**Hand-over after the visit to the refinery fire brigade**

They need a tracked firefighting robot with a water cannon, so that nobody has to stand near a tank that may burst. A crew couples a hose, drives the robot in by remote control, aims and stays away. We expect to sell 40 a year.

**Water**
- 40 l/s at 8 bar at the nozzle, from a supply of up to 10 bar. Pressure parts are tested at 15 bar.
- Aim 80° to each side, and from 5° below level to 70° up. Jet, or fog of at least 100°.
- Full flow matters for long throws. For low, close work less will do. It must not tip at any aim.
- The inlet has a male G3 thread for their 75 mm hose couplings.

**Driving**
- Tows its filled hose, 2.5 kN at worst. 1 m/s.
- At most 1,400 mm long, 1,050 wide and 1,600 high with its antenna, for their van. At most 400 kg dry.
- Two hours on a charge from their 48 V chargers. The battery must come out with hand tools, with the cannon left in place.

**Seeing**
- Camera and lamp look where the operator wants, whatever the water does: 300° round, 40° up and down.

**Surroundings**
- IP65. Fire water stands up to 150 mm deep. Strong radiant heat in front of the fire.
- When coupling hoses, crews brace against the rear face with up to 500 N.
- When it is stopped or loses power, it must hold its place and shut off the water.

**Money**
- Works cost 35,000 euros each. For all tooling together we can spend 20,000 euros.

**Design reasoning**

## What the jet does to a light robot

Water at 8 bar leaves at √(2 × 800,000 / 1,000) = 40 m/s, so 40 l/s push back with 1,600 N. The tilt axis lies 1,072 mm above the ground. A level jet to the side overturns with 1,600 × 1.072 = 1,715 N·m. At a design mass of 380 kg, ballast included, with the outer lugs 0.39 m from the centre line, the weight rights with only 1,454 N·m.

The other loads are 2.5 kN of tow at the rear, 15 bar of test pressure and 500 N against the tail.

## Main choices, sized at the brief's limits

| Question | Taken | Alternative, and why it loses |
|---|---|---|
| Recoil | A valve at the inlet holds 4 bar at any aim, and 8 bar only from 35° up | Weight and width: 400 kg, with the tracks moved out until the handles reach 1,050 mm, gives 1,785 N·m. That is 1.04 times the level jet's moment, with nothing left for a slope |
| Drives | Right-angle reducers in the tub, chains down to the axles | In-line units end to end across the tub: two 226 mm motors and 85 mm of gears each make 622 mm. The tub has 410 inside, and 540 at full width |
| View | Separate head on the foredeck | Camera on the cannon: it looks only where the water goes |
| Cover | Folded, welded sheet | Pressed panels: seven sets of tools would use up the tooling money |
| Waterway | Welded pipe with bought elbows | Cast bends: patterns and core boxes for 40 sets a year |

At 4 bar the recoil is 800 N. Panned 90° and aimed 10° down, it overturns with 917 N·m; 8 bar at 35° up gives 930. The margin is 1,454 / 930 = 1.56. An inclinometer lowers both limits on a slope. The battery sits forward, against the recoil of a jet straight ahead.

## A dry tub between wet tracks

The tub's floor lies 205 mm above the ground, but the sprocket axles lie at 114.5. So each side wall has a leg that carries its axle, and a 10B-1 chain runs down to it in an oil bath. Peak torque of 200 N·m on the chain wheel's 45.7 mm radius pulls with 4.4 kN, a fifth of the chain's breaking load.

The 35 mm sprocket shaft has a second bearing outside the track. This cuts the bending lever from 124 mm, overhung, to 53.

An upper roller lifts the track over the chain case. Straight from sprocket to nose idler, the belt's edge would run into the case. The roller's arm is sprung: 17 mm × 215 N/mm = 3.65 kN in the strut holds 2.4 kN in the track, above the peak drive pull of 2.1 kN per track. Road wheels hang in pairs on rocking bogies. The front idlers share one sprung leading arm.

## Getting water past two turning joints

An 88.9 mm pipe leads from the stern to the pan axis. Above it, the loop climbs round to the tilt axis. Its first bend has a radius of 88 mm and stands on a straight leg of 50, which leaves 15 mm over the camera head's pods when they are tilted 45°. Without the leg, they would reach 35 mm above the pipe's underside. The stock 65 mm elbow would hang 23 mm lower and hit them too.

Both swivels are alike: a drum, a turning pipe with two O-rings, a worm drive, and a weep hole between water seals and bearings. The jet's line crosses both axes, so recoil loads neither drive.

The nozzle's ring gap is 4.9 mm at a mean radius of 33.8, or 1,040 mm². A sliding sleeve turns jet into fog. Its actuator pulls 84 mm off centre on guides 63 mm apart, so it would jam at a friction of 63 / (2 × 84) = 0.38. PTFE tape stays far below that.

| Axis | Needs | Has |
|---|---|---|
| Each sprocket | 2.5 kN × 0.0955 m / 2 = 119 N·m, plus rolling | 105 rated, 200 peak |
| Cannon pan | About 22 kg, 0.2 m off axis on a 15° slope: 11 N·m, plus seals | 3.5 × 45 × 0.4 = 63 N·m |
| Cannon tilt | About 11 kg at 0.15 m: 16 N·m, plus seals | The same drive |
| Head pan and tilt | About 10 kg, 30 mm off axis: 3 N·m | 2.5 × 37/17 = 5.4 N·m before losses |

The single-start worms have a lead angle of 4.1° and hold without a brake. Track and head motors have spring brakes.

## Materials and processes at 40 a year

| Pieces | Material | Process, and what it asks |
|---|---|---|
| Tub, side frames, rockers | S235, mostly 4 to 8 mm; ballast plate 25 mm | Laser, fold, weld; pivot bores and pilot slots finished after welding |
| Cover | DC01, 1.5 mm | Laser, fold, weld; flat facets only |
| Lids | 5052-H32, 2 and 3 mm | Laser; flat |
| Wheels, idlers, rollers | 6061-T6 | Turned; idler windows milled |
| Sprockets; their shafts | C45; 42CrMo4 | Laser and milled; turned |
| Chain cases, swivel drums | 6061-T6 | Milled; cutter radii inside |
| Swivel pipes, nozzle | 6061-T6, hard anodised where wet | Turned |
| Feed pipe and loop, with their flanges | Stainless 304 | Bent, turned, laser cut, welded |
| Head shells | A356 | Sand cast with 1.5° of draft, then milled |
| Gaskets | EPDM, NBR, foam | Laser cut |

The head shells are the one place where a pattern earns its cost: they are hollow and rounded, with inner pads. Motors, reducers, tracks, chains, dampers, valves, worm wheels, slip ring and electric units are bought.

## Cables that turn and swing

The cannon's trunk cable ends in a junction box on the fixed pan drum. From there, clipped bows of cable give slack for pan and tilt. The head's cable passes a 24-way slip ring, so panning never twists its leads. Inside the tub, drivers, converter and control board share one aluminium tray that spreads their heat.

## Building and opening it

1. Weld the tub with its ballast plate and feed pipe, test the pipe, and paint.
2. Bring the reducers in through the bow, then the motors. Fit shafts, chains and cases.
3. Bolt on the side frames, then fit sprockets, outer arms and tracks.
4. Fit inlet valve, electrics tray and the feet of cannon and head, then the cover, then cannon and head.
5. Slide in the battery, clamp it, screw it to the bar in front and close the bow hatch.

The battery leaves level through the bow. The electrics are reached from above and behind, with hump lid, tail hatch and service lid off.

## Check against the brief

| Target | Verdict |
|---|---|
| 40 l/s at 8 bar | To be tested, probably a little short. Pressure is read before the bends, and the 60 mm bore runs at 14 m/s. Each bar lost costs 6 % of the flow. So the first water test sets the upper limit at the tap, and only that one, to 8 bar plus the loss measured at full flow; a 10 bar supply leaves 2 bar for valve and bends; if they take more, the loop needs a wider bore |
| No tipping | Met on the level by calculation, margin 1.56; slope limits to be tested |
| Aim | Met, against 80° each way and 5° down to 70° up: 90° each way, −10 to +80° |
| Fog 100° | Ring cut for 120°; to be tested |
| 15 bar | Feed pipe 1.5 × 88.9 / 6 = 22 MPa; whole waterway to be tested |
| G3 inlet | Met: male, 87.88 mm at a pitch of 2.309 |
| Tow 2.5 kN | To be tested. Peak pull is 4.2 kN, rated only 2.2; without ballast, at 346 kg, it would need a grip of 0.74. A 34 kg plate on the tub's floor, under the motors, brings that down to 0.67, at some cost in running time, and leaves 20 kg below the limit for cables, oil and paint; whether wet ground grips so well, and how long the motors bear the overload, is to be tested. If grip falls short, the brigade must be asked for more mass; if the motors do, larger ones must go in |
| 1 m/s | Met: 1.2 |
| Size | Met: 1,270 × 920 × 1,442 mm, within 1,400 × 1,050 × 1,600 |
| 400 kg | Design mass 380 with 34 of ballast, an estimate summed from the pieces. To be weighed |
| Two hours at 48 V | 2.88 kWh allows 1.4 kW on average; two 1.5 kW motors at full rated power take more than 3. To be tested, on a duty that the brigade must name. Whether its chargers suit a lithium pack and a 10 A fuse is to be asked too |
| Battery by hand tools | Met: the pack, 336 × 168 mm, passes the hatch's 352 × 183. It weighs 32 kg, too much for one person, so a stand 242 mm high, level with the tray, is to come with each robot and take the pack as it slides out; the stand isn't in the model yet |
| View | The head turns 340° round, and 45° up and down at any aim of the cannon. Without the leg under the loop it would have only 10° while the cannon is panned past 15° to the right, seen from the front; the ballast outweighs the leg's longer lever. Toward the rear the cannon hides the level view up to about 55° from straight back. A fixed work lamp with a built-in camera, on the hump, covers 60° to each side there, and 45° up. Straight back it sees 42° down, but at 55° to the side only about 28°, because the robot's own tail is in the way: missed there. Missed too where the head looks up toward the loop: the pipe hides part of the picture |
| IP65, 150 mm of water | Tub floor at 205 mm; axle seals are immersed. To be tested |
| Radiant heat | A spray stem wets the robot, but only while water is on, so not after a stop. To be tested wet; how long tracks, cables and battery last dry is to be worked out before release, and they need shields if that is too short |
| 500 N at the tail | Posts at 53 MPa. The stern sheet round their welds and the tail sheet between them are to be tested |
| Stop or power loss | Brakes close and a spring shuts the inlet. To be tested |
| Cost | Not costed, neither the 35,000 euros each nor the 20,000 for tooling; both need quotes. Flat sheet, stock elbows, like swivels and a single cast family serve it |

Weak spots, not yet settled:
- The axle legs leave only 43 mm of ground clearance beside the tracks. A filled 75 mm hose would catch; the brigade must say what the robot has to cross, and the legs may have to rise.
- The swivel bearings sit 49 mm apart and carry up to about 7 kN sideways, plus up to 3.8 kN of water thrust at 10 bar. Their maker must confirm these loads.
- The one-piece deck lid comes off only after cannon and head. It must be split if servicing has to lift it sooner.

## Still open: the view past loop and tail

Where further cameras and lamps would see past the loop at every aim, and down past the tail, is to be worked out. The model that follows doesn't have them yet, and they hold up its release.

design.py (build123d, millimetres) builds the pieces and their assembly, and ends with product, the parts list, where each made piece names the folder of its shop programs. Its other words: bodies: what moves as one, the first standing still; joins: how the copies of a body hold; joints: a tree, each at 0 in the pose drawn; stops: copies that meet at the end of a range; loops: pins that close a linkage; couples: gears, screws, belts and cables; springs: their two ends; cables: drawn only; order: each copy with the way it comes from, and how far; show: about six seconds of the product at work; yearly: how many are made in a year; spec: the ratings, loads, sizes and flows of such a product; drives: what moves each axis; tools: tool points with their payload. Part 1 of 6:

FILE: design.py
"""Tracked firefighting robot with an electric water monitor and a pan-tilt camera head."""

import re
from collections import defaultdict
from contextlib import contextmanager
from math import acos, atan, atan2, cos, degrees, dist, hypot, pi, radians, sin, sqrt, tan

from build123d import *


# ---- Cover: inside sizes of the faceted shell. Points in a side view are (y, z).
SKIN, SKIN_BEND, LID_T, LID_EDGE, COLLAR_T = 1.5, 2, 2, 2, 3
EDGE_BREAK = 0.3  # on the lids' rims, the free edges of cover and tub, and the rear arms
COVER_HALF, DECK_HALF = 378, 249
NOSE_Y, NOSE_LOW, NOSE_HIGH = -698, 463, 539
CHIN = (-656, 420)
DECK_FRONT, DECK_REAR, DECK_Z = -643, 226, 626
DECK_SLOPE = 0.04  # the deck drains forward
SHOULDER_REAR = 169
SKIRT_PEAK, SKIRT_END = (32, 548), 400
TAIL_Y, TAIL_LOW, TAIL_HIGH = 443, 325, 411
TAIL_STRIP, STRIP_AT = (210, 30, 6), (119, 18)  # from the tail's corner
DECK_LID_LENGTH, DECK_SCREW_EDGE, DECK_SCREW_ROWS, DECK_SCREW_COLUMNS = 560, 10, 8, 9
HUMP_Z, HUMP_HALF, HUMP_KNEE = 748, 206, (240, 692)
HUMP_FOOT, HUMP_TOP = (-78, 222), (-55, 202)
HUMP_LID_TOP = HUMP_Z + SKIN + LID_T
TAIL_OPENING, TAIL_HATCH_AT = (430, 185), 115  # the service lid slides out here
HUMP_GLAND, KEY_HOLE = (150, 705), 12
SIDE_PLUG, SIDE_PLUG_HOLE = (-647, 448), 19
BEAM_Y, BEAM_T, BEAM_FOOT, BEAM_SCREWS = -375, 3, 38, (-170, -60, 60, 170)
LAMP_X, LAMP_Z, LAMP_SIZE, LAMP_BODY, LAMP_SCREW = 263, 499, (230, 60, 10), (186, 38, 28), 104
BEACON, BEACON_SCREW, GUARD_R, GUARD_WIRE = (122, 58), 35, 56, 3.5
ANTENNA, ANTENNA_HEIGHT = (182, 158), 690
REAR_CAMERA, REAR_CAMERA_SIZE, REAR_CAMERA_SCREWS = (-120, 150), (100, 50, 60), (70, 0)
PANEL = {"Stop button": (170, 485), "Main switch": (110, 485), "Charge gauge": (-110, 485), "Charging socket": (-170, 485)}  # (x, z) on the tail
TAIL_POSTS, TAIL_NOTCH, VENT = ((-150, 343), (150, 343)), 208, (-150, 415)
VALVE_GLAND, PANEL_HOLE = (165, 295), 22.3
STERN_FUSES = {"Branch fuse": (100, 285), "Charge fuse": (-100, 285)}  # (x, z), in reach under the tail

# ---- Tub
TUB_HALF, TUB_WALL, TUB_FLOOR, TUB_BEND, WELD_LAND = 205, 5, 4, 5, 5
TUB_OUT = TUB_HALF + TUB_WALL
FLOOR_Z, TUB_Z, TOP_T = 209, 556, 5
TOP_Z = TUB_Z + TOP_T
BOW_Y, BOW_RAKE, STERN_Y = -458, 27, 356
HATCH_OPENING, HATCH_SPAN, HATCH_T = 352, (32, 240), 3
SERVICE_OPENING, SERVICE_Y, SERVICE_T = (364, 366), 152, 3
LID_LAP, LID_SCREW, SPACER_D = 23, 12, 8
GASKET, RUBBER_T, FOAM_T = 2, 2.5, 3  # both kinds of sheet are squeezed to 2: rubber by a fifth, foam by a third
RIB_OFFSET, RIB_DEPTH, SIDE_RIB, SIDE_RIB_OFFSET = 113, 45, (28, 6), 21
WELD_BOSS, WELD_BOSS_PILOT, WELD_BOSS_THREAD, FRAME_PILOT = (28, 27.5), 24, 21, 4
TOP_GLANDS = {"left lamp": (-165, -470), "right lamp": (165, -470), "beacon": (-135, -150), "antenna": (188, -150), "rear camera": (-188, -150)}
TRUNK_GLAND = (135, -150)
TOW_X, TOW_Z, TOW_BEAM, TOW_WAIST = 175, 238, (36, 12), 20
TOW_EYES = ((-TOW_X, TOW_Z), (TOW_X, TOW_Z))
BALLAST, BALLAST_Y = (344, 500, 25), 75  # fits between the frame bosses, 6 below the motors
FEED_D, FEED_WALL, FEED_BEND, FEED_Z, FEED_SOCKET = 88.9, 3, 133, 415, 4  # DN80 pipe
FLANGE_D, FLANGE_T, FLANGE_CIRCLE, FLANGE_HOLE, FLANGE_BOLTS = 200, 20, 160, 18, 8  # EN 1092-1 DN80 PN16
INLET_THREAD, INLET_PITCH, NIPPLE_LENGTH, NIPPLE_THREAD = 87.88, 2.309, 43, 21  # ISO 228 G3
NIPPLE_D, DRAIN_PORT = 95, 14
VALVE_FLANGE_T, INLET_FLANGE_T = 24, 20
TAP_Y, TAP_D, TAP_HOLE, TAP_LENGTH = -15, 20, 14.5, 14  # five bores downstream of the valve, where its jet has spread again
INLET_VALVE_D, INLET_VALVE_BORE, INLET_VALVE_LENGTH, INLET_VALVE_NECK = 132, 80, 46, 140  # EN 558 series 20, DN80
STERN_OUT = STERN_Y + TUB_FLOOR
INLET_FLANGE_Y = STERN_OUT + VALVE_FLANGE_T + INLET_VALVE_LENGTH
NIPPLE_Y = INLET_FLANGE_Y + INLET_FLANGE_T

# ---- Battery and electrics
BATTERY_SIZE, BATTERY_Y, BATTERY_TRAY_T, BATTERY_PLAY = (336, 254, 168), -319, 3, 4
RAIL, RAIL_WALL, RAIL_X, RAIL_LENGTH = 30, 2, 112, 260
BATTERY_Z, BATTERY_FRONT = FLOOR_Z + RAIL + BATTERY_TRAY_T, BATTERY_Y - BATTERY_SIZE[1] / 2
BATTERY_TOP, BATTERY_PLUG = BATTERY_Z + BATTERY_SIZE[2], (-112, 140)
BAR, BAR_T, BAR_LENGTH, BAR_SCREWS, BAR_SCREW_Y = 25, 3, 324, (-150, -75, 75, 150), 15
BATTERY_SCREWS = ((-112, 15), (112, 15))  # (x, z) on the pack's front, from the middle of its lower edge
KEEPERS, KEEPER_REACH = (-420, -215), 55
CLAMP_Y, CLAMP_BEAM, CLAMP_RISE, CLAMP_PLATE, CLAMP_SCREWS, CLAMP_DIMPLE = -360, (30, 12), 20, (296, 40, 8), (-135, 135), (10.5, 3)
TRAY_SIZE, TRAY_T, TRAY_Y, TRAY_Z, TRAY_SCREW, LEDGE, LEDGE_T = (356, 360), 5, 132, 461, (342, 310), 40, 4
DRIVERS, DRIVER_SIZE, DRIVER_HOLES = ((-108, 45), (108, 45)), (100, 160, 46), (70, 148)
FUSE, FUSE_HOLES = (0, 0), (0, 76)
DIODE, DIODE_HOLES = (-39, 30), (0, 56)
INCLINOMETER, INCLINOMETER_SIZE, INCLINOMETER_HOLES = (-30, 158), (56, 24, 16), (46, 0)
CONTACTOR, CONTACTOR_HOLES = (0, 100), (0, 68)
CONVERTER, RADIO, MODULE_SIZE, MODULE_HOLES = (100, 185), (100, 275), (120, 66, 32), (108, 44)
BOARD, BOARD_SIZE, BOARD_HOLES, BOARD_T, BOARD_STANDOFF = (-72, 235), (170, 120), (160, 110), 1.6, 10
BOARD_SCREWS = [(x * BOARD_HOLES[0] / 2, y * BOARD_HOLES[1] / 2) for x in (-1, 0, 1) for y in (-1, 1)]
TRAY_WINDOW, TRAY_WINDOW_Y = (136, 54), 16  # from the board's middle
BRIDGES_AT, BRIDGE_PITCH, HEAT_BLOCK, HEAT_BLOCK_HOLES = (27.1, -32), 18, (36, 24, BOARD_STANDOFF - GASKET), (0, 14)  # the monitor's two bridges on the board, and the block under them
BOARD_PLUGS = {"beacon": (-69, -50), "head": (-30, -50), "monitor": (25, -50), "supply": (65, -51),
               "rear camera": (-76, 20), "lamps": (-64, 50), "gauge": (-40, 50), "drivers": (-18, 50), "pressure": (14, 50), "contactor": (28, 50), "inlet": (44, 50), "radio": (62, 50)}

# ---- Tracks and running gear. Offsets are measured from the middle of a track.
TRACK_X, TRACK_W, BELT, TREAD, LINKS, LINK_PITCH = 320, 164, 12, 13, 46, 60
LUG_W, LUG_H, DRIVE_BAR_W, DRIVE_BAR_H = 72, 15, 32, 10  # guide horns with a drive bar between them
GROUND = BELT + TREAD
IDLER_D, ROAD_D, ROLLER_D, SPROCKET_D = 140, 110, 96, 179  # on the sprocket, ten links lie round the cords
NOSE_IDLER, LOW_IDLER = (-600, 292), (-452, GROUND + IDLER_D / 2)
ROLLER, AXLE = (42, 434), (410, GROUND + SPROCKET_D / 2)  # so the cords run 2,760 round the wheels
BOGIES, BOGIE_HALF, BOGIE_DROP, BOGIE_SWING = (-198, 100), 80, 48, 14
BOGIE_Z = GROUND + ROAD_D / 2 + BOGIE_DROP
BUFFER_RISE, BUFFER_D, BUFFER_LENGTH, STOP_PAD = 62, 44, 48, (36, 50, 5)
FRAME_GAP, FRAME_T, ROCKER_T, BOGIE_T = 62, 5, 8, 6
FRAME_OUT = FRAME_GAP / 2 + FRAME_T
POST_END = TRACK_X + FRAME_OUT + 6
FRONT_PIVOT, TENSION_PIVOT = (-330, 212), (-215, 335)  # the front pivot lies well behind the low idler, where the track's two runs pull evenly about it
DAMPER_LENGTH, DAMPER_IN, DAMPER_SEATS, DAMPER_EYE, FRONT_SPRING_D, TENSION_SPRING_D = 150, 14, (20, 116), 26, 44, 50
SPRING_BORE = 31  # the damper's spring is wound from wire of 6.5, the tensioner's from 9.5, with ground ends
FRONT_DAMPER, TENSION_DAMPER = ((-290, 315), 180), ((-71, 292), 35)  # eye on the frame, and the way it points
TENSION_SLOT, TENSION_POST, TENSION_POST_AT, JACK_LENGTH = (-20, 10), 25, -46, 70  # along the tensioner from its eye
TENSION_KNEE, TENSION_FILLETS = (100, 54, 24), (60, 25)  # the tension arm's knee from its pivot, with its radius, and the inside corners at knee and ear
OUTRIGGERS, ARM_POSTS, POST_D, ARM_POST_D = ((-268, 255), (-45, 235), (-268, 355)), ((125, 335), (215, 220)), 36, 30
POST_BORE, POST_ROOM, POST_SLOT, ARM_POST_ROOM = 18, (23.5, 135), 2, (20, 72)
HANDLES, HANDLE_X, HANDLE_Z, HANDLE_D, HANDLE_WALL, HANDLE_LENGTH, HANDLE_STRUTS = (-280, 28), 440, 296, 27, 2.5, 160, 76
HUB_D, HUB_LENGTH, BOSS_D, BOSS_LENGTH, BUSH_D, PIN_D = 50, 80, 36, 56, 25, 20
WHEEL_WEB, WHEEL_SEAT, WHEEL_FACE, WHEEL_W, IDLER_SPOKES = 66, 8, 13, 37, 6
WHEEL_WASHER = (28, 4)
WHEEL_BEARING, AXLE_BEARING = (20, 42, 12), (35, 72, 17)  # 6004 and 6207
SHAFT_D, KEY, KEY_DEPTH, KEYSEAT_R = AXLE_BEARING[0], (10, 8, 22), 5, 3.25  # DIN 6885 B 10 x 8, two in each hub
SPROCKET_TEETH, SPROCKET_T, SPROCKET_GAP = 10, 25, -5  # the first gap's angle from a keyway
SPROCKET_HUB, SPROCKET_RIM, SPROCKET_WEB = 56, 134, 11
DISC_WEB, DISC_FACE, DISC_W = 64, 72, 30
ARM_X, ARM_T = 398, 6
HOUSING_D, HOUSING_T, HOUSING_CIRCLE = 104, 20, 88
DOWEL_D, DOWEL_LENGTH, SHORT_DOWEL, ARM_DOWEL, BEARING_FLOAT = 4, 24, 12, 11, 1.5
CHAIN_PITCH, CHAIN_TEETH, CHAIN_SPAN, CHAIN_RISE = 15.875, 18, 19, 37  # ISO 606 10B-1
CHAIN_CENTRES = CHAIN_SPAN * CHAIN_PITCH
CHAIN_R = CHAIN_PITCH / 2 / sin(pi / CHAIN_TEETH)
DRIVE = (AXLE[0] - CHAIN_CENTRES * cos(radians(CHAIN_RISE)), AXLE[1] + CHAIN_CENTRES * sin(radians(CHAIN_RISE)))
CHAIN_WHEEL_X, CHAIN_WHEEL_W, CHAIN_LINE, CHAIN_PLATE = 210, 26, 16, 14
CASE_R, CASE_ROOM, CASE_H, CASE_FLOOR, CASE_SCREW, CASE_HOLE = 67, 56, 28, 3, 61.5, 52
CASE_BULGE, OIL_PLUGS, SHOE, SHOE_SOCKET, SHOE_GRIP, SHOE_BOLT = 16, (147, -147), (60, 14, 20), 8, 7.9, 60
AXLE_SEAL, SEAL_BOSS, SLEEVE_RECESS = (45, 62, 7), (74, 6), (38.2, 2.8)  # DIN 3760 AS, and the room for a 2 mm O-ring under its sleeve
END_COVER, HOUSING_NECK, HOUSING_RECESS = (65, 10), (76, 42), (77.4, 1.5)
CASE_FACE = TUB_OUT + GASKET + CASE_H
CASE_CHAIN_LINE = CHAIN_WHEEL_X + CHAIN_LINE - TUB_OUT - GASKET
REDUCER_RATIO, REDUCER_CIRCLE, REDUCER_PILOT, REDUCER_SIZE, REDUCER_LENGTH, MOTOR_FACE, MOTOR_PILOT = 25, 100, 80, 90, 175, 95, 95
REDUCER_SHAFT, REDUCER_KEY, REDUCER_KEY_DEPTH = 25, (8, 7, 25), 4  # DIN 6885
REDUCER_GASKET_T, REDUCER_GAP = 1, 0.8

# ---- Monitor. A swivel's sizes run along its axis from the mouth of its drum.
MONITOR_Y, PAN_Z = -207, 778
PIPE_D, PIPE_WALL, PIPE_BEND, RISER_LEG, RISER_BEND, RUN_ANGLE = 70, 5, 65, 50, 88, 25  # the riser's straight leg and wider bend lift the loop over the head's tilted pods
PAN_RANGE, TILT_RANGE, ELEVATION, SLEEVE_TRAVEL = 90, 45, 35, 20
DRUM_D, DRUM_LENGTH, DRUM_ROOM, DRUM_MOUTH, DRUM_LIP, BOLT_CIRCLE = 128, 96, 101, 86, 8, 115
SWIVEL_COVER_T, PIPE_FLANGE_T, FLANGE_NECK, FLANGE_NECK_D, FLANGE_SOCKET = 8, 9, 5, 78, 3
FLANGE_REACH, FLANGE_BACK = PIPE_FLANGE_T + FLANGE_NECK, PIPE_BEND + FLANGE_NECK
REGISTER_D, REGISTER_H = 84, 1.5  # centres each flange
FACE_GROOVE, FACE_GROOVE_DEPTH = (33, 37), 2.3  # for a 3 mm O-ring
RING_D, RING_GAP, RING_T, RING_CIRCLE, RING_HOLES = 152, 3, 9, 140, 24
SWIVEL_TOP, SWIVEL_END = RING_GAP + RING_T, -DRUM_LENGTH - SWIVEL_COVER_T
THRUST_BEARING, SWIVEL_BEARING, WORM_BEARING = (70, 100, 16), (70, 90, 10), (17, 35, 10)  # 61914, which takes the water's thrust, 61814 and 7003
DRUM_SEAL, WORM_SEAL, WEEP_D, WEEP_Z = (80, 90, 5), (10, 24, 5), 4, -74.5
SPIGOT_BORE, SPIGOT_END, SPIGOT_SEALS, SPIGOT_KEY, SPIGOT_GAP = 60, -98, (-83, -91), (8, 5, 20), 0.15
WORM_MODULE, WORM_TEETH, WORM_LEAD, WORM_ANGLE, WORM_LENGTH, WORM_PLAY = 2, 45, 6.3, 4.1, 40, 0.3
WORM_D, WORM_Y, WORM_Z = 28, 59.1, -42
WORM_WHEEL_FACE, WORM_WHEEL_HUB, WORM_WHEEL_THROAT = 20, 36, 2
LOWER_BEARING = WORM_Z - WORM_WHEEL_HUB / 2
WORM_BOX, WORM_BOX_HALF, WORM_BOX_SCREW, WORM_CAP_T = 58, 58, 47, 6
SENSOR_X, SENSOR_SCREW, SENSOR_H, BOX_SCREWS = 36, 83, 8, (-20, 20)
STOP_HALF, STOP_T, STOP_SCREWS = 29, 15, ((-9, 81.5), (9, 81.5))
U_REACH = 2 * (PIPE_BEND + FLANGE_REACH) + SWIVEL_TOP - SWIVEL_END
RUN_LENGTH = U_REACH / cos(radians(RUN_ANGLE)) - RISER_BEND - PIPE_BEND
LOOP_Z = PAN_Z + SWIVEL_TOP + FLANGE_REACH + RISER_LEG
TILT_Y, TILT_Z = MONITOR_Y - U_REACH * tan(radians(RUN_ANGLE)), LOOP_Z + RISER_BEND + 2 * PIPE_BEND
FOOT_FLANGE_Z = TOP_Z + FLANGE_T + GASKET
NECK_Z = PAN_Z + SWIVEL_END - FLANGE_REACH
JUNCTION_BOX, JUNCTION_AT, BRACKET_T = (100, 50, 64), (25, 795), 3
# Nozzle: sizes run along the jet from the tilt axis.
NOZZLE_BASE, NOZZLE_SHOULDER, NOZZLE_MOUTH, NOZZLE_TIP = PIPE_BEND + FLANGE_REACH, 130, 225, 255
NOZZLE_BORE, NOZZLE_WEB, NOZZLE_SEALS = 64, (95, 113), (165, 200)
GUIDE_RINGS, GUIDE_RING = (153, 216), (81, 6)  # on PTFE the sleeve slides although it is pulled at one side
BARREL_D, SLIDE_D, SLEEVE_D, SLEEVE_HEAD, SLEEVE_NECK, SLEEVE_FACE = 108, 84, 100, 118, 215, 249
BUMPER_D, BUMPER_W, BUMPER_SEAT, BAFFLE_D, BAFFLE_FACE = 140, 22, 115, 72, 240
FOG_D, FOG_TEETH, FOG_CIRCLE, FOG_T = 120, 24, 106, 3
THROAT, FOG_ANGLE, MOUTH_CHAMFER = 4.9, 60, 3  # a ring of 1,040 mm2 passes 40 l/s at 8 bar and opens to a fog of 120 degrees
YOKE_T, YOKE_CIRCLE, ACTUATOR_AT, ACTUATOR_R, ACTUATOR_LENGTH = 4, 109, -30, 84, 115
# Sprinkler stem
STEM_D, STEM_SOCKET, STEM_BORE, SPRAY_D = 32, 32.2, 18, 26
JET_HOLE, JET_CIRCLE, DEFLECTOR_GAP = 3, 15, 8
STEM_THREAD, STEM_PITCH, STEM_GRIP = 26.44, 1.814, 16  # ISO 228 G3/4
RISER_FOOT, UNION_Z, VALVE_Z, VALVE_H, STEM_TOP, DEFLECTOR_D, DEFLECTOR_T = 927, 1096, 1126, 68, 1362, 46, 2
SOCKET_FOOT = RISER_FOOT - LOOP_Z - 20
CLIP_BAND, CLIP_EYE, STEM_CLIP_AT, RUN_CLIP_AT = (12, 1.2), 15, (1010, 138), 115  # the stem's clip by height and bearing, the other along the loop's run

# ---- Camera head: sizes from the point where its two axes meet.
HEAD_Y, HEAD_Z, HEAD_PAN, HEAD_DIP = -530, 770, 15, 4
HEAD_PAN_RANGE, HEAD_TILT_RANGE = 170, 45
FOOT_D, FOOT_TOP, FOOT_CIRCLE, FOOT_CEILING = 146, -122, 132, -136
NECK_R, NECK_END, SHELL_R, SHELL_HALF, SHELL_WALL, DRAFT = 71, -116, 75, 86, 5, 1.5
BULGE_FRONT, BULGE_HALF, BULGE_R = -105, 42, 22
HEAD_BEARING, HEAD_SHAFT_BORE = (25, 47, 12), 15  # 6005
TILT_BEARING, TILT_SEAL, TILT_SEAT = (25, 37, 7), (30, 37, 4), 12  # 6805, behind a lip seal
SEAM, SEAM_GASKET_T = 1, 1.2
NECK_SEAL_SEAT, NECK_SEAL_SECTION, NECK_SEAL_BODY, NECK_SEAL_FITTED = 116, 6.5, 6, 8  # V-ring VL-120: for shafts of 115 to 125, with a counterface 20 wider
TURRET_LOW, TURRET_SKIRT = NECK_END - 4, (2, 6)
SLIP_RING, SLIP_FLANGE, SLIP_CIRCLE, SLIP_HUB, DRIVE_SLEEVE = (22, 42), (44.5, 2.4), 35, (7.8, 10), (10, 7.5)
PAN_STOP_R, TILT_STOP_R, STOP_GROOVE, STOP_DEPTH, STOP_PAST, TILT_PIN = 45, 25, 5, 4.5, 2, 12  # the pins meet their grooves' ends 2 degrees past the ranges
PAN_GROOVE, HOME_GAP = 12, 0.6  # the pan's stop groove is wider than the face of its home switch, which is set so far over the land
SET_FLAT, SET_FLAT_W, GEAR_SCREW, HUB_SCREW = 11.3, 6, 6, 5  # the set screws stand in grooves across the shafts
HOME_X, HOME_Z, HOME_FLAT = -59, -38, 10  # the tilt axis's home switch
TURRET_D, TURRET_T, TURRET_FLAT, TURRET_SCREWS, TURRET_SCREW_Z = 128, 18, 58, (-10, 10), -106
TURRET_DOWELS, DOWEL_GRIP = (-20, 20), 7
TIES, TIE_HALF = ((-76, 10), (25, 46)), 76
GEAR_MODULE, GEAR_TEETH, PINION_TEETH, GEAR_FACE, GEAR_LENGTH, GEAR_PLAY = 1.5, 37, 17, 10, 21, 0.15
GEAR_CENTRES, GEAR_RATIO = GEAR_MODULE * (GEAR_TEETH + PINION_TEETH) / 2, GEAR_TEETH / PINION_TEETH
GEAR_SEAT, TILT_GEAR_X = NECK_END + 2 * HEAD_BEARING[2] + 4, 70
MOTOR_PLATE_Z, MOTOR_PLATE_X, MOTOR_PLATE_T, HEAD_MOTOR_CIRCLE, SHAFT_FLAT = -60, 42, 3, 31, 2.5
MOTOR_POSTS, MOTOR_POST_D, POST_FOOT, POST_SPIGOT = ((-42, -28), (-42, 32), (30, 26)), 10, (8, 12), (7, 2.5)
TERMINALS, TERMINAL_HOLES = (-30, 2), (0, 42)
POD_X, POD_D, POD_BORE, POD_FLAT, POD_FRONT, POD_REAR, POD_CIRCLE = 147, 108, 86, 50, 104, -92, 99
POD_FLAT_LENGTH, POD_CABLE_HOLE, SHAFT_CABLE_HOLE, POD_CAP_SEAT = 70, 14, 12, (88, 46)
POD_HUB_SCREWS, BEZEL_T, WINDOW_D, LENS_D = (48, 18), 10, 44, 84
WIPER_AT, WIPER_PARK, WIPER_SWEEP, WIPER_LENGTH, WIPER_T = (29, -17), 203, 95, 66, 3
WIPER_LIFT, WIPER_FLATS, WINDOW_T, CAMERA_BORE = 3.2, 3, 6, 40
WIPER_SEAT = BEZEL_T + WIPER_LIFT

# ---- Standard parts: coarse pitch, clearance hole, and head sizes by thread.
PITCH = {3: 0.5, 4: 0.7, 5: 0.8, 6: 1, 8: 1.25, 10: 1.5, 12: 1.75, 16: 2, 20: 2.5}
CLEAR = {3: 3.4, 4: 4.5, 5: 5.5, 6: 6.6, 8: 9, 10: 11, 12: 13, 16: 17}
CAP_HEAD = {3: (5.5, 2.5), 4: (7, 3), 5: (8.5, 4), 6: (10, 5), 10: (16, 8)}
BUTTON_HEAD = {3: (5.7, 1.65, 2), 4: (7.6, 2.2, 2.5), 5: (9.5, 2.75, 3), 6: (10.5, 3.3, 4), 8: (14, 4.4, 5)}
WASHER = {16: (30, 17, 3)}
HEX_HEAD = {6: (10, 4), 8: (13, 5.3), 10: (16, 6.4), 12: (18, 7.5), 16: (24, 10)}
CLINCH_HOLE, WELD_GAP, SLIP, PRESS = 5.4, 0.4, 0.06, 0.02
UP, DOWN = (Align.CENTER, Align.CENTER, Align.MIN), (Align.CENTER, Align.CENTER, Align.MAX)
X, Y, Z = Vector(1, 0, 0), Vector(0, 1, 0), Vector(0, 0, 1)
SIDES = {"right": 1, "left": -1}  # as seen from the front


# ======== Sketches and features that many pieces share ========

def at(origin, z=Z, x=None):
    return Location(Plane(Vector(origin), x_dir=x, z_dir=z))


def polar(r, angle, about=(0, 0)):
    return about[0] + r * cos(radians(angle)), about[1] + r * sin(radians(angle))


def circle_of(d, count, start=0):
    return [polar(d / 2, start + 360 * k / count) for k in range(count)]


def corners(size, about=(0, 0)):
    return sorted({(about[0] + i * size[0] / 2, about[1] + j * size[1] / 2) for i in (-1, 1) for j in (-1, 1)})


def border(size, columns, rows, about=(0, 0)):
    """Evenly spaced points round a rectangle."""
    return [(about[0] + size[0] * (i / (columns - 1) - 0.5), about[1] + size[1] * (j / (rows - 1) - 0.5))
            for i in range(columns) for j in range(rows) if i in (0, columns - 1) or j in (0, rows - 1)]


def minus(a, b):
    return a[0] - b[0], a[1] - b[1]


def section(*points):
    """Half section of a turned piece from (r, z) corners; a third number chamfers that corner."""
    path = []
    for k, point in enumerate(points):
        here = Vector(point[:2])
        beside = (Vector(points[k - 1][:2]), Vector(points[(k + 1) % len(points)][:2]))
        path += [here + (other - here).normalized() * point[2] for other in beside] if len(point) > 2 else [here]
    with BuildSketch(Plane.XZ) as sketch:
        Polygon(*path, align=None)
    return sketch.sketch


def tube(outer, bore, z0, z1, edge=0.3):
    return section((bore / 2, z0, edge), (outer / 2, z0, edge), (outer / 2, z1, edge), (bore / 2, z1, edge))


def outline(*points):
    """Outline of a plate from (x, y) corners; a third number rounds that corner."""
    with BuildSketch() as sketch:
        Polygon(*[p[:2] for p in points], align=None)
        for point in (p for p in points if len(p) > 2):
            fillet(sketch.vertices().sort_by_distance((*point[:2], 0))[0], point[2])
    return sketch.sketch


def tangents(circles):
    """For each (x, y, r), counter-clockwise, the outward direction of the tangent that leaves it."""
    return [degrees(atan2(b[1] - a[1], b[0] - a[0]) - acos((a[2] - b[2]) / dist(a[:2], b[:2])))
            for a, b in zip(circles, [*circles[1:], circles[0]])]


def wrap(*circles):
    """The outline of a band stretched counter-clockwise round circles (x, y, r)."""
    ways = tangents(circles)
    with BuildSketch() as sketch:
        with BuildLine():
            for k, (*centre, r) in enumerate(circles):
                *after, next_r = circles[(k + 1) % len(circles)]
                CenterArc(tuple(centre), r, ways[k - 1], (ways[k] - ways[k - 1]) % 360)
                Line(polar(r, ways[k], centre), polar(next_r, ways[k], after))
        make_face()
    return sketch.sketch


def gear_outline(module, teeth, play, helix=0):
    """Involute teeth of 20 degrees, the first on the x axis."""
    r = module * teeth / 2 / cos(radians(helix))
    pressure = atan(tan(radians(20)) / cos(radians(helix)))
    base, root, tip = r * cos(pressure), r - 1.25 * module, r + module
    involute = lambda a: tan(a) - a
    half = lambda at_r: degrees(pi / 2 / teeth - play / 2 / r + involute(pressure) - involute(acos(min(base / at_r, 1))))
    start = max(base, root)
    flank = [start, (start + tip) / 2, tip]
    with BuildSketch() as sketch:
        with BuildLine():
            for angle in (360 * k / teeth for k in range(teeth)):
                for way in (-1, 1):
                    ThreePointArc(*[polar(f, angle + way * half(f)) for f in flank])
                    if start > root:
                        Line(polar(root, angle + way * half(start)), polar(start, angle + way * half(start)))
                CenterArc((0, 0), tip, angle - half(tip), 2 * half(tip))
                CenterArc((0, 0), root, angle + half(start), 360 / teeth - 2 * half(start))
        make_face()
    return sketch.sketch


def tapped_hole(d, depth):
    """A blind thread, with its core drilled on for the tap."""
    core, drilled = (d - PITCH[d]) / 2, depth + 2 * PITCH[d]
    profile = section((0, 0), (d / 2, 0), (d / 2, -depth), (core, -depth), (core, -drilled), (0, -drilled - 0.6 * core))
    add(Solid.revolve(profile.face(), 360, Axis.Z), mode=Mode.SUBTRACT)


def blind_hole(d, depth):
    """A plain hole that ends in the drill's point."""
    profile = section((0, 0), (d / 2, 0), (d / 2, -depth), (0, -depth - 0.3 * d))
    add(Solid.revolve(profile.face(), 360, Axis.Z), mode=Mode.SUBTRACT)


def holes(d, points):
    """Round holes in the sketch that is being drawn."""
    with Locations(*points):
        Circle(d / 2, mode=Mode.SUBTRACT)


def hexagon(across, z0, z1):
    with BuildSketch(Plane.XY.offset(z0)) as sketch:
        RegularPolygon(across / 2, 6, major_radius=False)
    return Solid.extrude(sketch.sketch.face(), Z * (z1 - z0))


def folded(facets, thickness, radius, inside):
    """Sheet metal from the corners of its inner faces. Each facet is bent from an earlier one along the edge that they share."""
    facets = [[Vector(p) for p in facet] for facet in facets]
    normals = [Face(Wire.make_polygon(facet)).normal_at() for facet in facets]
    normals = [n if n.dot(facet[0] - Vector(inside)) > 0 else -n for n, facet in zip(normals, facets)]
    shared = lambda i, j: [p for p in facets[i] if any((p - q).length < 1e-6 for q in facets[j])]
    bends = [next((i, j, *shared(i, j)) for i in range(j) if len(shared(i, j)) == 2) for j in range(1, len(facets))]
    flats, starts = [list(facet) for facet in facets], {}
    for i, j, a, _ in bends:
        setback = radius * tan(radians(normals[i].get_angle(normals[j])) / 2)
        for this, other in ((i, j), (j, i)):
            away = (normals[this] * normals[this].dot(normals[other]) - normals[other]).normalized()
            starts[this, other] = start = a + away * setback, away
            kept = []
            for p, q in zip(flats[this], [*flats[this][1:], flats[this][0]]):
                hp, hq = ((point - start[0]).dot(away) for point in (p, q))
                kept += [p] * (hp >= 0) + ([p + (q - p) * (hp / (hp - hq))] if hp * hq < 0 else [])
            flats[this] = kept
    solids = [Solid.extrude(Face(Wire.make_polygon(flat)), n * thickness) for flat, n in zip(flats, normals)]
    for i, j, a, _ in bends:
        axis = normals[i].cross(normals[j]).normalized()
        spans = [[(p - a).dot(axis) for p in flats[this] if abs((p - starts[this, other][0]).dot(starts[this, other][1])) < 1e-6] for this, other in ((i, j), (j, i))]
        p, q = (starts[i, j][0] + axis * s for s in (max(map(min, spans)), min(map(max, spans))))
        edge = Face(Wire.make_polygon([p, q, q + normals[i] * thickness, p + normals[i] * thickness]))
        solids.append(Solid.revolve(edge, normals[i].get_angle(normals[j]), Axis(p - normals[i] * radius, axis)))
    return solids[0].fuse(*solids[1:]).clean()


def bent_pipe(d, wall, bend, before=0, after=0):
    """A pipe that starts at the origin along z and turns a right angle toward x."""
    with BuildPart() as pipe:
        with BuildLine(Plane.XZ):
            if before:
                Line((0, 0), (0, before))
            CenterArc((bend, before), bend, 180, -90)
            if after:
                Line((bend, before + bend), (bend + after, before + bend))
        with BuildSketch():
            Circle(d / 2)
            Circle(d / 2 - wall, mode=Mode.SUBTRACT)
        sweep()
    return pipe.part


# ======== Standard parts ========

def make_cap_screw(d, length):
    head, key = CAP_HEAD[d]
    with BuildPart() as screw:
        revolve(section((0, -length), (d / 2, -length, 0.1 * d), (d / 2, 0), (head / 2, 0), (head / 2, d, 0.08 * d), (0, d)))
        add(hexagon(key, 0.45 * d, d), mode=Mode.SUBTRACT)
    return screw.part


def make_button_screw(d, length):
    head, height, key = BUTTON_HEAD[d]
    with BuildPart() as screw:
        revolve(section((0, -length), (d / 2, -length, 0.1 * d), (d / 2, 0), (head / 2, 0), (head / 2, 0.15 * height), (0.43 * head, 0.5 * height), (0.62 * key, height), (0, height)))
        add(hexagon(key, 0.4 * height, height), mode=Mode.SUBTRACT)
    return screw.part


def make_hex_bolt(d, length):
    with BuildPart() as bolt:
        revolve(section((0, -length), (d / 2, -length, 0.6), (d / 2, 0), (0, 0)))
        add(hexagon(HEX_HEAD[d][0], 0, HEX_HEAD[d][1]))
    return bolt.part


def make_set_screw(d, length):
    with BuildPart() as screw:
        revolve(section((0, -length), (d / 2, -length, 0.6), (d / 2, 0), (0, 0)))
        add(hexagon(d / 2, -0.4 * length, 0), mode=Mode.SUBTRACT)
    return screw.part


def make_stud(d, length):
    with BuildPart() as stud:
        revolve(section((0, -length), (d / 2, -length, 0.6), (d / 2, 0, 0.6), (0, 0)))
    return stud.part


def make_nut(d, across, height, collar=0):
    with BuildPart() as nut:
        add(hexagon(across, 0, height))
        if collar:
            Cylinder(0.46 * across, height + collar, align=UP)
        Hole(d / 2)
    return nut.part


def make_dome_nut():
    with BuildPart() as nut:
        add(hexagon(13, 0, 6.4))
        Cylinder(6.15, 9.8, align=UP)
        with Locations((0, 0, 9.8)):
            Sphere(6.15)
        Hole(4, 9.6)
    return nut.part


def make_ring(outer, bore, height):
    with BuildPart() as ring:
        Cylinder(outer / 2, height, align=UP)
        Hole(bore / 2)
    return ring.part


def make_clinch_nut():
    with BuildPart() as nut:
        revolve(section((2, -0.9), (CLINCH_HOLE / 2, -0.9), (CLINCH_HOLE / 2, 0), (3.95, 0), (3.95, 2), (2, 2)))
    return nut.part


def make_dowel(length):
    with BuildPart() as dowel:
        revolve(section((0, 0), (DOWEL_D / 2, 0, 0.4), (DOWEL_D / 2, length, 0.4), (0, length)))
    return dowel.part


def ring_joint(bearing, share, race, gap=0):
    """Where the two rings meet, in the order of rising z."""
    bore, outer, width = bearing
    r, half = (bore + share * (outer - bore)) / 2 + gap, width / 4 - gap
    return [(r, 0), *[(r, width / 2 - half), (r - race, width / 2 - half), (r - race, width / 2 + half), (r, width / 2 + half)] * bool(race), (r, width)]


def make_inner_ring(bearing, share=0.32, race=0):
    bore, _, width = bearing
    with BuildPart() as ring:
        revolve(section((bore / 2, 0, 0.4), *ring_joint(bearing, share, race), (bore / 2, width, 0.4)))
    return ring.part


def make_outer_ring(bearing, share=0.32, race=0):
    _, outer, width = bearing
    with BuildPart() as ring:
        revolve(section((outer / 2, width, 0.4), (outer / 2, 0, 0.4), *ring_joint(bearing, share, race, 0.1 if race else 0.25)))
    return ring.part


def make_o_ring(bore, cord):
    with BuildPart() as ring:
        Torus((bore + cord) / 2, cord / 2)
    return ring.part


def make_key(size):
    """Along x its height, along z its length."""
    with BuildPart() as key:
        Box(size[1], size[0], size[2], align=(Align.MIN, Align.CENTER, Align.CENTER))
    return key.part


def keyseat(key):
    """Along x; the key's square ends lie clear of the cutter's corners."""
    with BuildSketch() as sketch:
        RectangleRounded(key[2] + 2 * KEYSEAT_R, key[0], KEYSEAT_R)
    return sketch.sketch


def make_gland(d, across, bore):
    r = d / 2
    with BuildPart() as gland:
        revolve(section((0, -8), (r, -8), (r, 0), (r - 0.4, 0), (r - 0.4, 5.5), (r + 2.6, 5.5), (r + 2.6, 19), (r - 0.4, 25), (0, 25)))
        add(hexagon(across, 0, 3.5))
        Hole(bore / 2)
    return gland.part


# ======== Tub: a welded, sealed box between the tracks ========

BOW_UP = Vector(0, -sin(radians(BOW_RAKE)), cos(radians(BOW_RAKE)))
BOW_TOP = BOW_Y - (TUB_Z - FLOOR_Z) * tan(radians(BOW_RAKE))
BOW = at(Vector(0, BOW_Y, FLOOR_Z) + X.cross(BOW_UP) * TUB_FLOOR, X.cross(BOW_UP), X) * Pos(0, sum(HATCH_SPAN) / 2)
STERN = at((0, STERN_OUT, 0), -Y, X)
HATCH_SIZE = (HATCH_OPENING, HATCH_SPAN[1] - HATCH_SPAN[0])
HATCH_SCREWS = border([s + 2 * LID_SCREW for s in HATCH_SIZE], 6, 4)
# Each of the service lid's screws lies under the hump's lid or the tail hatch
SERVICE_SIDE, SERVICE_END = (s / 2 + LID_SCREW for s in SERVICE_OPENING)
SERVICE_SCREWS = [*[(way * SERVICE_SIDE, y - SERVICE_Y) for way in (-1, 1) for y in (-4, 73.5, 151, 255)],
                  *[(k * SERVICE_SIDE / 4, -SERVICE_END) for k in (-3, -1, 1, 3)], *[(k * SERVICE_SIDE / 2, SERVICE_END) for k in range(-2, 3)]]
FLANGE_HOLES = circle_of(FLANGE_CIRCLE, FLANGE_BOLTS, 180 / FLANGE_BOLTS)
FOOT_SCREWS = corners(polar(FOOT_CIRCLE, 25))  # all four stand over the bow hatch
HOUSING_SCREWS, HOUSING_DOWELS = circle_of(HOUSING_CIRCLE, 6), circle_of(HOUSING_CIRCLE, 2, 90)
REDUCER_SCREWS = circle_of(REDUCER_CIRCLE, 4, 45)
CASE_SIDE_SCREWS, CASE_DOWELS = ([(x, way * (CASE_SCREW + CASE_BULGE * (1 - abs(2 * x / CHAIN_CENTRES - 1)))) for x in places for way in (-1, 1)] for places in ((0, 85, 200, CHAIN_CENTRES), (42,)))
CASE_SCREWS = [(-CASE_SCREW, 0), *CASE_SIDE_SCREWS, *[polar(CASE_SCREW, angle, (CHAIN_CENTRES, 0)) for angle in (-30, 30)]]
CHAIN_WAY = Vector(0, -cos(radians(CHAIN_RISE)), sin(radians(CHAIN_RISE)))


def make_tub_floor():
    profile = [(BOW_TOP, TUB_Z), (BOW_Y, FLOOR_Z), (STERN_Y, FLOOR_Z), (STERN_Y, TUB_Z)]
    strip = lambda a, b: [(-TUB_HALF, *a), (TUB_HALF, *a), (TUB_HALF, *b), (-TUB_HALF, *b)]
    with BuildPart() as floor:
        add(folded([strip(*profile[1:3]), strip(*profile[:2]), strip(*profile[2:])], TUB_FLOOR, TUB_BEND, (0, 0, FEED_Z)))
        with BuildSketch(BOW):
            RectangleRounded(*HATCH_SIZE, 5)
            with Locations(*HATCH_SCREWS):
                Circle(4 / 2)
        extrude(amount=-TUB_FLOOR, mode=Mode.SUBTRACT)
        with BuildSketch(STERN):
            for d, points in ((FEED_D + WELD_GAP, [(0, FEED_Z)]), (16, [*PANEL.values(), VENT, VALVE_GLAND]), (PANEL_HOLE, STERN_FUSES.values()), (CLEAR[12], TOW_EYES)):
                with Locations(*points):
                    Circle(d / 2)
        extrude(amount=TUB_FLOOR, mode=Mode.SUBTRACT)
    return floor.part


def housing_holes(shaft_hole):
    """The sprocket shaft's hole, with the threads and dowel holes for its bearing housing."""
    holes(shaft_hole, [AXLE])
    for d, points in ((5, HOUSING_SCREWS), (DOWEL_D - PRESS, HOUSING_DOWELS)):
        holes(d, [(AXLE[0] + y, AXLE[1] + z) for y, z in points])


def case_outline(r):
    """Round both chain wheels, and wider between them for the shoes."""
    return wrap((0, 0, r), (CHAIN_CENTRES / 2, -CASE_BULGE, r), (CHAIN_CENTRES, 0, r), (CHAIN_CENTRES / 2, CASE_BULGE, r))


def make_tub_side():
    """Its leg carries the sprocket shaft and backs the chain case."""
    out, rake = TUB_FLOOR + WELD_LAND, radians(BOW_RAKE)
    with BuildPart() as side:
        with BuildSketch():
            add(outline((BOW_TOP - out / cos(rake), TUB_Z), (BOW_Y - out * tan((pi / 2 - rake) / 2), FLOOR_Z - out, 12), (STERN_Y + out, FLOOR_Z - out, 8), (STERN_Y + out, TUB_Z)))
            add(Pos(*AXLE) * Rot(0, 0, 180 - CHAIN_RISE) * case_outline(CASE_R + 4))
            holes(REDUCER_PILOT + WELD_GAP, [DRIVE])
            holes(CLEAR[6], [(DRIVE[0] + y, DRIVE[1] + z) for y, z in REDUCER_SCREWS])
            housing_holes(AXLE_BEARING[1] - 10)
            for d, points in ((5, CASE_SCREWS), (DOWEL_D - PRESS, CASE_DOWELS)):
                holes(d, [polar(y, 90 - CHAIN_RISE, polar(x, 180 - CHAIN_RISE, AXLE)) for x, y in points])
            holes(WELD_BOSS_PILOT + WELD_GAP, OUTRIGGERS)
        extrude(amount=TUB_WALL)
    return side.part


def make_top_plate():
    front, rear = BOW_TOP - 11, STERN_Y + 10
    with BuildPart() as top:
        with BuildSketch():
            with Locations((0, (front + rear) / 2)):
                RectangleRounded(2 * (TUB_OUT + WELD_LAND), rear - front, 5)
            with Locations((0, SERVICE_Y)):
                RectangleRounded(*SERVICE_OPENING, 8, mode=Mode.SUBTRACT)
            holes(4, [(x, SERVICE_Y + y) for x, y in SERVICE_SCREWS])
            holes(FEED_D + 2, [(0, MONITOR_Y)])
            holes(WELD_BOSS_PILOT + WELD_GAP, [(x, MONITOR_Y + y) for x, y in FLANGE_HOLES])
            holes(CLEAR[6], [(x, HEAD_Y + y) for x, y in FOOT_SCREWS])
            holes(5, [(x, BEAM_Y + BEAM_FOOT - 14) for x in BEAM_SCREWS])
            holes(16, [*TOP_GLANDS.values(), (0, HEAD_Y)])
            holes(20, [TRUNK_GLAND])
        extrude(amount=TOP_T)
    return top.part


def make_top_rib():  # takes the monitor's recoil into the tub's sides
    half = TUB_HALF - WELD_GAP
    with BuildPart() as rib:
        extrude(outline((-half, -RIB_DEPTH), (half, -RIB_DEPTH), (half, -8), (half - 8, 0), (8 - half, 0), (-half, -8)), TUB_WALL)
    return rib.part


def make_side_rib():  # takes the upper outrigger's pull into floor and top plate
    with BuildPart() as rib:
        extrude(outline((0, FLOOR_Z), (SIDE_RIB[0], FLOOR_Z), (SIDE_RIB[0], TUB_Z), (0, TUB_Z)), SIDE_RIB[1] / 2, both=True)
    return rib.part


def weld_boss(rise):
    """Its thread is blind, so no water follows the bolt into the tub."""
    (d, length), pilot = WELD_BOSS, WELD_BOSS_PILOT
    with BuildPart() as boss:
        revolve(section((0, -length), (d / 2, -length, 1), (d / 2, 0), (pilot / 2, 0), (pilot / 2, rise, 0.5), (0, rise)))
        with Locations((0, 0, rise)):
            tapped_hole(16, WELD_BOSS_THREAD + rise - TOP_T + 0.5)
    return boss.part


def make_weld_boss():
    return weld_boss(TOP_T - 0.5)


def make_frame_boss():  # its pilot stands out of the tub's side and locates an outrigger
    return weld_boss(TUB_WALL + FRAME_PILOT)


def make_vent_plug():
    with BuildPart() as plug:
        revolve(section((0, -8), (8, -8), (8, 0), (9, 0), (9, 9, 1.5), (0, 9)))
        add(hexagon(19, 0, 5))
    return plug.part


def make_tow_beam():  # takes the pull of the hose from the tow eyes into the tub's sides
    with BuildPart() as beam:
        with BuildSketch():
            RectangleRounded(2 * TUB_HALF - WELD_GAP, TOW_BEAM[0], 3)
            holes(12, [(x, 0) for x, _ in TOW_EYES])
            with Locations((0, TOW_BEAM[0] / 2), (0, -TOW_BEAM[0] / 2)):
                SlotOverall(2 * (TOW_X - TOW_BEAM[0]), TOW_BEAM[0] - TOW_WAIST, mode=Mode.SUBTRACT)
        extrude(amount=TOW_BEAM[1])
    return beam.part


def make_ballast_plate():  # gives the tracks grip, low under the motors
    with BuildPart() as plate:
        with BuildSketch():
            RectangleRounded(*BALLAST[:2], 10)
        extrude(amount=BALLAST[2])
    return plate.part


def lid_outline(opening, screws, gasket=False):
    with BuildSketch() as sketch:
        RectangleRounded(*[s + 2 * LID_LAP for s in opening], 10)
        holes(SPACER_D - 0.3 if gasket else CLEAR[4], screws)  # the foam grips the spacer rings that set its squeeze
        if gasket:
            RectangleRounded(*opening, 8, mode=Mode.SUBTRACT)
    return sketch.sketch


def make_bow_hatch():
    with BuildPart() as hatch:
        extrude(lid_outline(HATCH_SIZE, HATCH_SCREWS), HATCH_T)
    return hatch.part


def make_hatch_gasket():
    with BuildPart() as gasket:
        extrude(lid_outline(HATCH_SIZE, HATCH_SCREWS, gasket=True), FOAM_T)
    return gasket.part


def make_service_lid():
    with BuildPart() as lid:
        extrude(lid_outline(SERVICE_OPENING, SERVICE_SCREWS), SERVICE_T)
    return lid.part


def make_service_gasket():
    with BuildPart() as gasket:
        extrude(lid_outline(SERVICE_OPENING, SERVICE_SCREWS, gasket=True), FOAM_T)
    return gasket.part


def make_tail_post():
    length = TAIL_Y - STERN_OUT
    with BuildPart() as post:
        revolve(section((0, 0), (10, 0, 0.5), (10, length, 0.5), (0, length)))
        with Locations((0, 0, length)):
            tapped_hole(8, 18)
    return post.part


FEED_RISE, FEED_RUN = TOP_Z + FLANGE_T - 3 - FEED_Z - FEED_BEND, STERN_OUT + FEED_SOCKET - MONITOR_Y - FEED_BEND


def make_feed_pipe():
    with BuildPart() as pipe:
        add(bent_pipe(FEED_D, FEED_WALL, FEED_BEND, FEED_RISE, FEED_RUN))
        with Locations(at((TAP_Y - MONITOR_Y, FEED_D / 2, FEED_RISE + FEED_BEND), Y)):
            Hole(TAP_HOLE / 2, 2 * FEED_WALL)
    return pipe.part


def make_tap_boss():  # on the pipe's side, where neither air nor silt collects; M10 x 1 port, DIN 3852-1
    spigot = (TAP_HOLE - WELD_GAP) / 2
    with BuildPart() as boss:
        revolve(section((0, -FEED_WALL), (spigot, -FEED_WALL, 0.3), (spigot, 0), (TAP_D / 2, 0), (TAP_D / 2, TAP_LENGTH, 0.5), (0, TAP_LENGTH)))
        Hole(10 / 2)
    return boss.part


def make_feed_flange():  # slip-on flange
    with BuildPart() as flange:
        with BuildSketch():
            Circle(FLANGE_D / 2)
            holes(FEED_D + WELD_GAP, [(0, 0)])
            holes(FLANGE_HOLE, FLANGE_HOLES)
        extrude(amount=FLANGE_T)
    return flange.part

def make_flange_gasket():
    with BuildPart() as gasket:
        with BuildSketch():
            Circle(FLANGE_D / 2)
            holes(FEED_D, [(0, 0)])
            holes(FLANGE_HOLE, FLANGE_HOLES)
        extrude(amount=RUBBER_T)
    return gasket.part


def make_valve_flange():  # an EN 1092-1 DN80 PN16 pad on the stern, with a socket for the feed pipe and the drain's port underneath
    r, bore, socket = FLANGE_D / 2, FEED_D / 2 - FEED_WALL, (FEED_D + WELD_GAP) / 2
    with BuildPart() as flange:
        revolve(section((socket, 0, 0.5), (r, 0, 0.5), (r, VALVE_FLANGE_T, 1), (bore, VALVE_FLANGE_T, 0.5), (bore, FEED_SOCKET), (socket, FEED_SOCKET)))
        with Locations(*FLANGE_HOLES):
            Hole(16 / 2)
        with Locations(at((-r, 0, DRAIN_PORT), -X)):  # M12 x 1.5 port, DIN 3852-1
            Hole(12 / 2, 13)
            Hole(10.5 / 2, r - bore + 1)
    return flange.part


def make_drain_valve():
    with BuildPart() as valve:
        revolve(section((4, -10), (6, -10, 0.6), (6, 0), (8, 0), (8, 32, 1.5), (4, 32), (4, 20), (0, 20), (0, 12), (4, 12)))
        with BuildSketch():
            RegularPolygon(17 / 2, 6, major_radius=False)
            Circle(4, mode=Mode.SUBTRACT)
        extrude(amount=10)
    return valve.part


def make_inlet_valve():  # it lies inside the ring of bolts, and its rubber liner seals on both flanges; the actuator lies along x
    with BuildPart() as valve:
        Cylinder(INLET_VALVE_D / 2, INLET_VALVE_LENGTH)
        with Locations(at((0, 0, 0), X, Y)):
            Cylinder(15, INLET_VALVE_NECK, align=UP)
        with Locations(at((INLET_VALVE_NECK, 0, 0), X)):  # ISO 5211 F05
            Cylinder(65 / 2, 12, align=DOWN)
        with BuildSketch(at((INLET_VALVE_NECK, 0, 0), X, Y)):
            RectangleRounded(100, 68, 10)
        extrude(amount=140)
        Hole(INLET_VALVE_BORE / 2)
        with Locations(at((13, 0, 0), X)):
            Cylinder(6.05, 126.2, mode=Mode.SUBTRACT)
    return valve.part


def make_inlet_disc():  # with its stem
    with BuildPart() as disc:
        Sphere(INLET_VALVE_BORE / 2 - 0.1)
        Box(INLET_VALVE_BORE, INLET_VALVE_BORE, 8, mode=Mode.INTERSECT)
        with Locations(at((13, 0, 0), X)):
            Cylinder(6, 126)
    return disc.part


def make_inlet_flange():  # EN 1092-1 DN80 PN16
    with BuildPart() as flange:
        with BuildSketch():
            Circle(FLANGE_D / 2)
            holes(INLET_VALVE_BORE, [(0, 0)])
            holes(FLANGE_HOLE, FLANGE_HOLES)
        extrude(amount=INLET_FLANGE_T)
    return flange.part


def make_inlet_nipple():
    bore, neck, relief = 39, 42.2, NIPPLE_LENGTH - NIPPLE_THREAD
    with BuildPart() as nipple:
        revolve(section((bore, 0, 1), (NIPPLE_D / 2, 0, 1), (NIPPLE_D / 2, relief - 5), (neck, relief - 5), (neck, relief), (INLET_THREAD / 2, relief), (INLET_THREAD / 2, NIPPLE_LENGTH, 1.8), (bore, NIPPLE_LENGTH, 0.5)))
    return nipple.part


def make_pressure_transmitter():
    with BuildPart() as transmitter:
        revolve(section((0, -8), (5, -8, 0.6), (5, 0), (9, 0), (9, 40, 2), (0, 40)))
        add(hexagon(19, 0, 10))
    return transmitter.part


def make_hose_coupling():  # Storz 75-B with a G3 socket
    with BuildPart() as coupling:
        revolve(section((INLET_THREAD / 2, 0), (51, 0, 2), (51, 42), (63, 48), (63, 74, 2), (52, 74), (52, 62), (37, 62), (37, NIPPLE_THREAD), (INLET_THREAD / 2, NIPPLE_THREAD)))
        with PolarLocations(47, 2):
            with Locations((0, 0, 62)):
                Box(9, 24, 26, align=UP)
        with PolarLocations(64, 6):
            with Locations((0, 0, 50)):
                Box(6, 8, 22, align=UP)
    return coupling.part


def make_tow_eye():
    with BuildPart() as eye:
        revolve(section((0, -20.5), (6, -20.5, 1), (6, 0), (15, 0), (15, 6), (8, 12), (0, 12)))
        with Locations(at((0, 0, 26), X)):
            Torus(21, 5.5)
    return eye.part


def make_battery_rail():  # square tube; it lifts the tray above the hatch's sill
    with BuildPart() as rail:
        with BuildSketch():
            RectangleRounded(RAIL, RAIL, 2 * RAIL_WALL)
            RectangleRounded(RAIL - 2 * RAIL_WALL, RAIL - 2 * RAIL_WALL, RAIL_WALL, mode=Mode.SUBTRACT)
        extrude(amount=RAIL_LENGTH)
    return rail.part


def make_battery_tray():  # open in front, so the pack slides in level; the drives go in between its rear lips
    t, lip, cut, gap = BATTERY_TRAY_T, 22, 8, 105
    x, y, front = BATTERY_SIZE[0] / 2 + t, BATTERY_SIZE[1] / 2 + t, -BATTERY_SIZE[1] / 2 - BAR
    half = [(x - cut, front), (x - cut, -y + cut), (x, -y + cut), (x, y - cut), (x - cut, y - cut), (x - cut, y), (gap, y), (gap, y - cut)]
    floor = [*half, *[(-a, b) for a, b in half[::-1]]]
    lips = [[(*floor[k], 0), (*floor[k + 1], 0), (*floor[k + 1], lip), (*floor[k], lip)] for k in (2, 5, 9, 12)]
    with BuildPart() as tray:
        add(folded([[(*p, 0) for p in floor], *lips], t, t, Z))
        with BuildSketch():
            RectangleRounded(2 * RAIL_X - RAIL - 10, BATTERY_SIZE[1] - 50, 15)
            with Locations(*[(p, front + BAR - BAR_SCREW_Y) for p in BAR_SCREWS]):
                Circle(5 / 2)
        extrude(amount=-t, mode=Mode.SUBTRACT)
    return tray.part


def make_battery_bar():  # angle 25 x 25 x 3; it shuts the tray in front, and the pack is screwed to it
    with BuildPart() as bar:
        extrude(outline((0, 0), (BAR, 0), (BAR, BAR_T), (BAR_T, BAR_T), (BAR_T, BAR), (0, BAR)), BAR_LENGTH / 2, both=True)
        with Locations(*[at((BAR_SCREW_Y, 0, z), Y) for z in BAR_SCREWS], *[at((0, z, x), X) for x, z in BATTERY_SCREWS]):
            Hole(CLEAR[5] / 2)
    return bar.part


def make_battery_keeper():  # stands clear of the pack, and keeps it from tipping while it is drawn out
    with BuildPart() as keeper:
        extrude(outline((0, 0), (KEEPER_REACH, 0, 3), (KEEPER_REACH, 10, 3), (0, 36)), TUB_WALL / 2, both=True)
    return keeper.part


def make_clamp_beam():  # its two screws press the pack on its tray, and take up 5 mm either way
    with BuildPart() as beam:
        with BuildSketch():
            RectangleRounded(2 * TUB_HALF - WELD_GAP, CLAMP_BEAM[0], 3)
            holes(10, [(x, 0) for x in CLAMP_SCREWS])
        extrude(amount=CLAMP_BEAM[1])
    return beam.part


def make_clamp_plate():  # the screws' tips stand in its dimples
    with BuildPart() as plate:
        with BuildSketch():
            RectangleRounded(*CLAMP_PLATE[:2], 5)
        extrude(amount=CLAMP_PLATE[2])
        with Locations(*[(x, 0, CLAMP_PLATE[2]) for x in CLAMP_SCREWS]):
            blind_hole(*CLAMP_DIMPLE)
    return plate.part


def make_clamp_pad():
    with BuildPart() as pad:
        with BuildSketch():
            RectangleRounded(*CLAMP_PLATE[:2], 5)
        extrude(amount=RUBBER_T)
    return pad.part


def make_tray_ledge():  # angle 40 x 40 x 4
    with BuildPart() as ledge:
        extrude(outline((0, 0), (LEDGE, 0), (LEDGE, LEDGE_T), (LEDGE_T, LEDGE_T), (LEDGE_T, LEDGE), (0, LEDGE)), TRAY_SIZE[1] / 2, both=True)
        with Locations(*[at((TUB_HALF - TRAY_SCREW[0] / 2, 0, s * TRAY_SCREW[1] / 2), Y) for s in (-1, 1)]):
            Hole(4 / 2)
    return ledge.part


MODULE_SCREWS = [p for size, places in ((DRIVER_HOLES, DRIVERS), (MODULE_HOLES, (CONVERTER, RADIO)), (FUSE_HOLES, [FUSE]), (DIODE_HOLES, [DIODE]), (INCLINOMETER_HOLES, [INCLINOMETER]), (CONTACTOR_HOLES, [CONTACTOR])) for place in places for p in corners(size, place)]
HEAT_BLOCK_AT = (BOARD[0] + BRIDGES_AT[0], BOARD[1] + BRIDGES_AT[1])
HEAT_BLOCK_SCREWS = corners(HEAT_BLOCK_HOLES, HEAT_BLOCK_AT)


def make_electrics_tray():  # spreads the heat of the drivers and of the monitor's bridges
    with BuildPart() as tray:
        with BuildSketch():
            RectangleRounded(*TRAY_SIZE, 8)
            holes(CLEAR[4], corners(TRAY_SCREW))
            holes(CLEAR[4], [minus(p, (0, TRAY_Y)) for p in HEAT_BLOCK_SCREWS])
            holes(4, [minus(p, (0, TRAY_Y)) for p in MODULE_SCREWS])
            holes(3, [(BOARD[0] + x, BOARD[1] - TRAY_Y + y) for x, y in BOARD_SCREWS])
            with Locations((BOARD[0], BOARD[1] - TRAY_Y + TRAY_WINDOW_Y)):
                RectangleRounded(*TRAY_WINDOW, 10, mode=Mode.SUBTRACT)
        extrude(amount=TRAY_T)
    return tray.part


def make_heat_block():  # leads the heat of the monitor's bridges into the tray, on which it sits with thermal paste
    with BuildPart() as block:
        with BuildSketch():
            RectangleRounded(*HEAT_BLOCK[:2], 3)
            holes(4, corners(HEAT_BLOCK_HOLES))
        extrude(amount=HEAT_BLOCK[2])
    return block.part


def make_thermal_pad():  # the board squeezes it by a fifth
    with BuildPart() as pad:
        Box(*HEAT_BLOCK[:2], RUBBER_T, align=UP)
    return pad.part


# ======== Cover: folded panels, welded corner to corner and ground flush ========

def deck_z(y):
    return DECK_Z + DECK_SLOPE * (y - DECK_FRONT)


def shoulder_z(y):
    return NOSE_HIGH + DECK_SLOPE * (y - NOSE_Y)


DECK = Pos(0, DECK_FRONT, DECK_Z) * Rot(degrees(atan(DECK_SLOPE)), 0, 0)
DECK_STRETCH = hypot(1, DECK_SLOPE)
DECK_LID_SIZE, DECK_LID_MIDDLE = (2 * (DECK_HALF - LID_EDGE), DECK_LID_LENGTH), (0, LID_EDGE + DECK_LID_LENGTH / 2)
DECK_SCREWS = border([s - 2 * DECK_SCREW_EDGE for s in DECK_LID_SIZE], DECK_SCREW_COLUMNS, DECK_SCREW_ROWS, DECK_LID_MIDDLE)
HEAD_HOLE, MONITOR_HOLE = ((0, (y - DECK_FRONT) * DECK_STRETCH) for y in (HEAD_Y, MONITOR_Y))
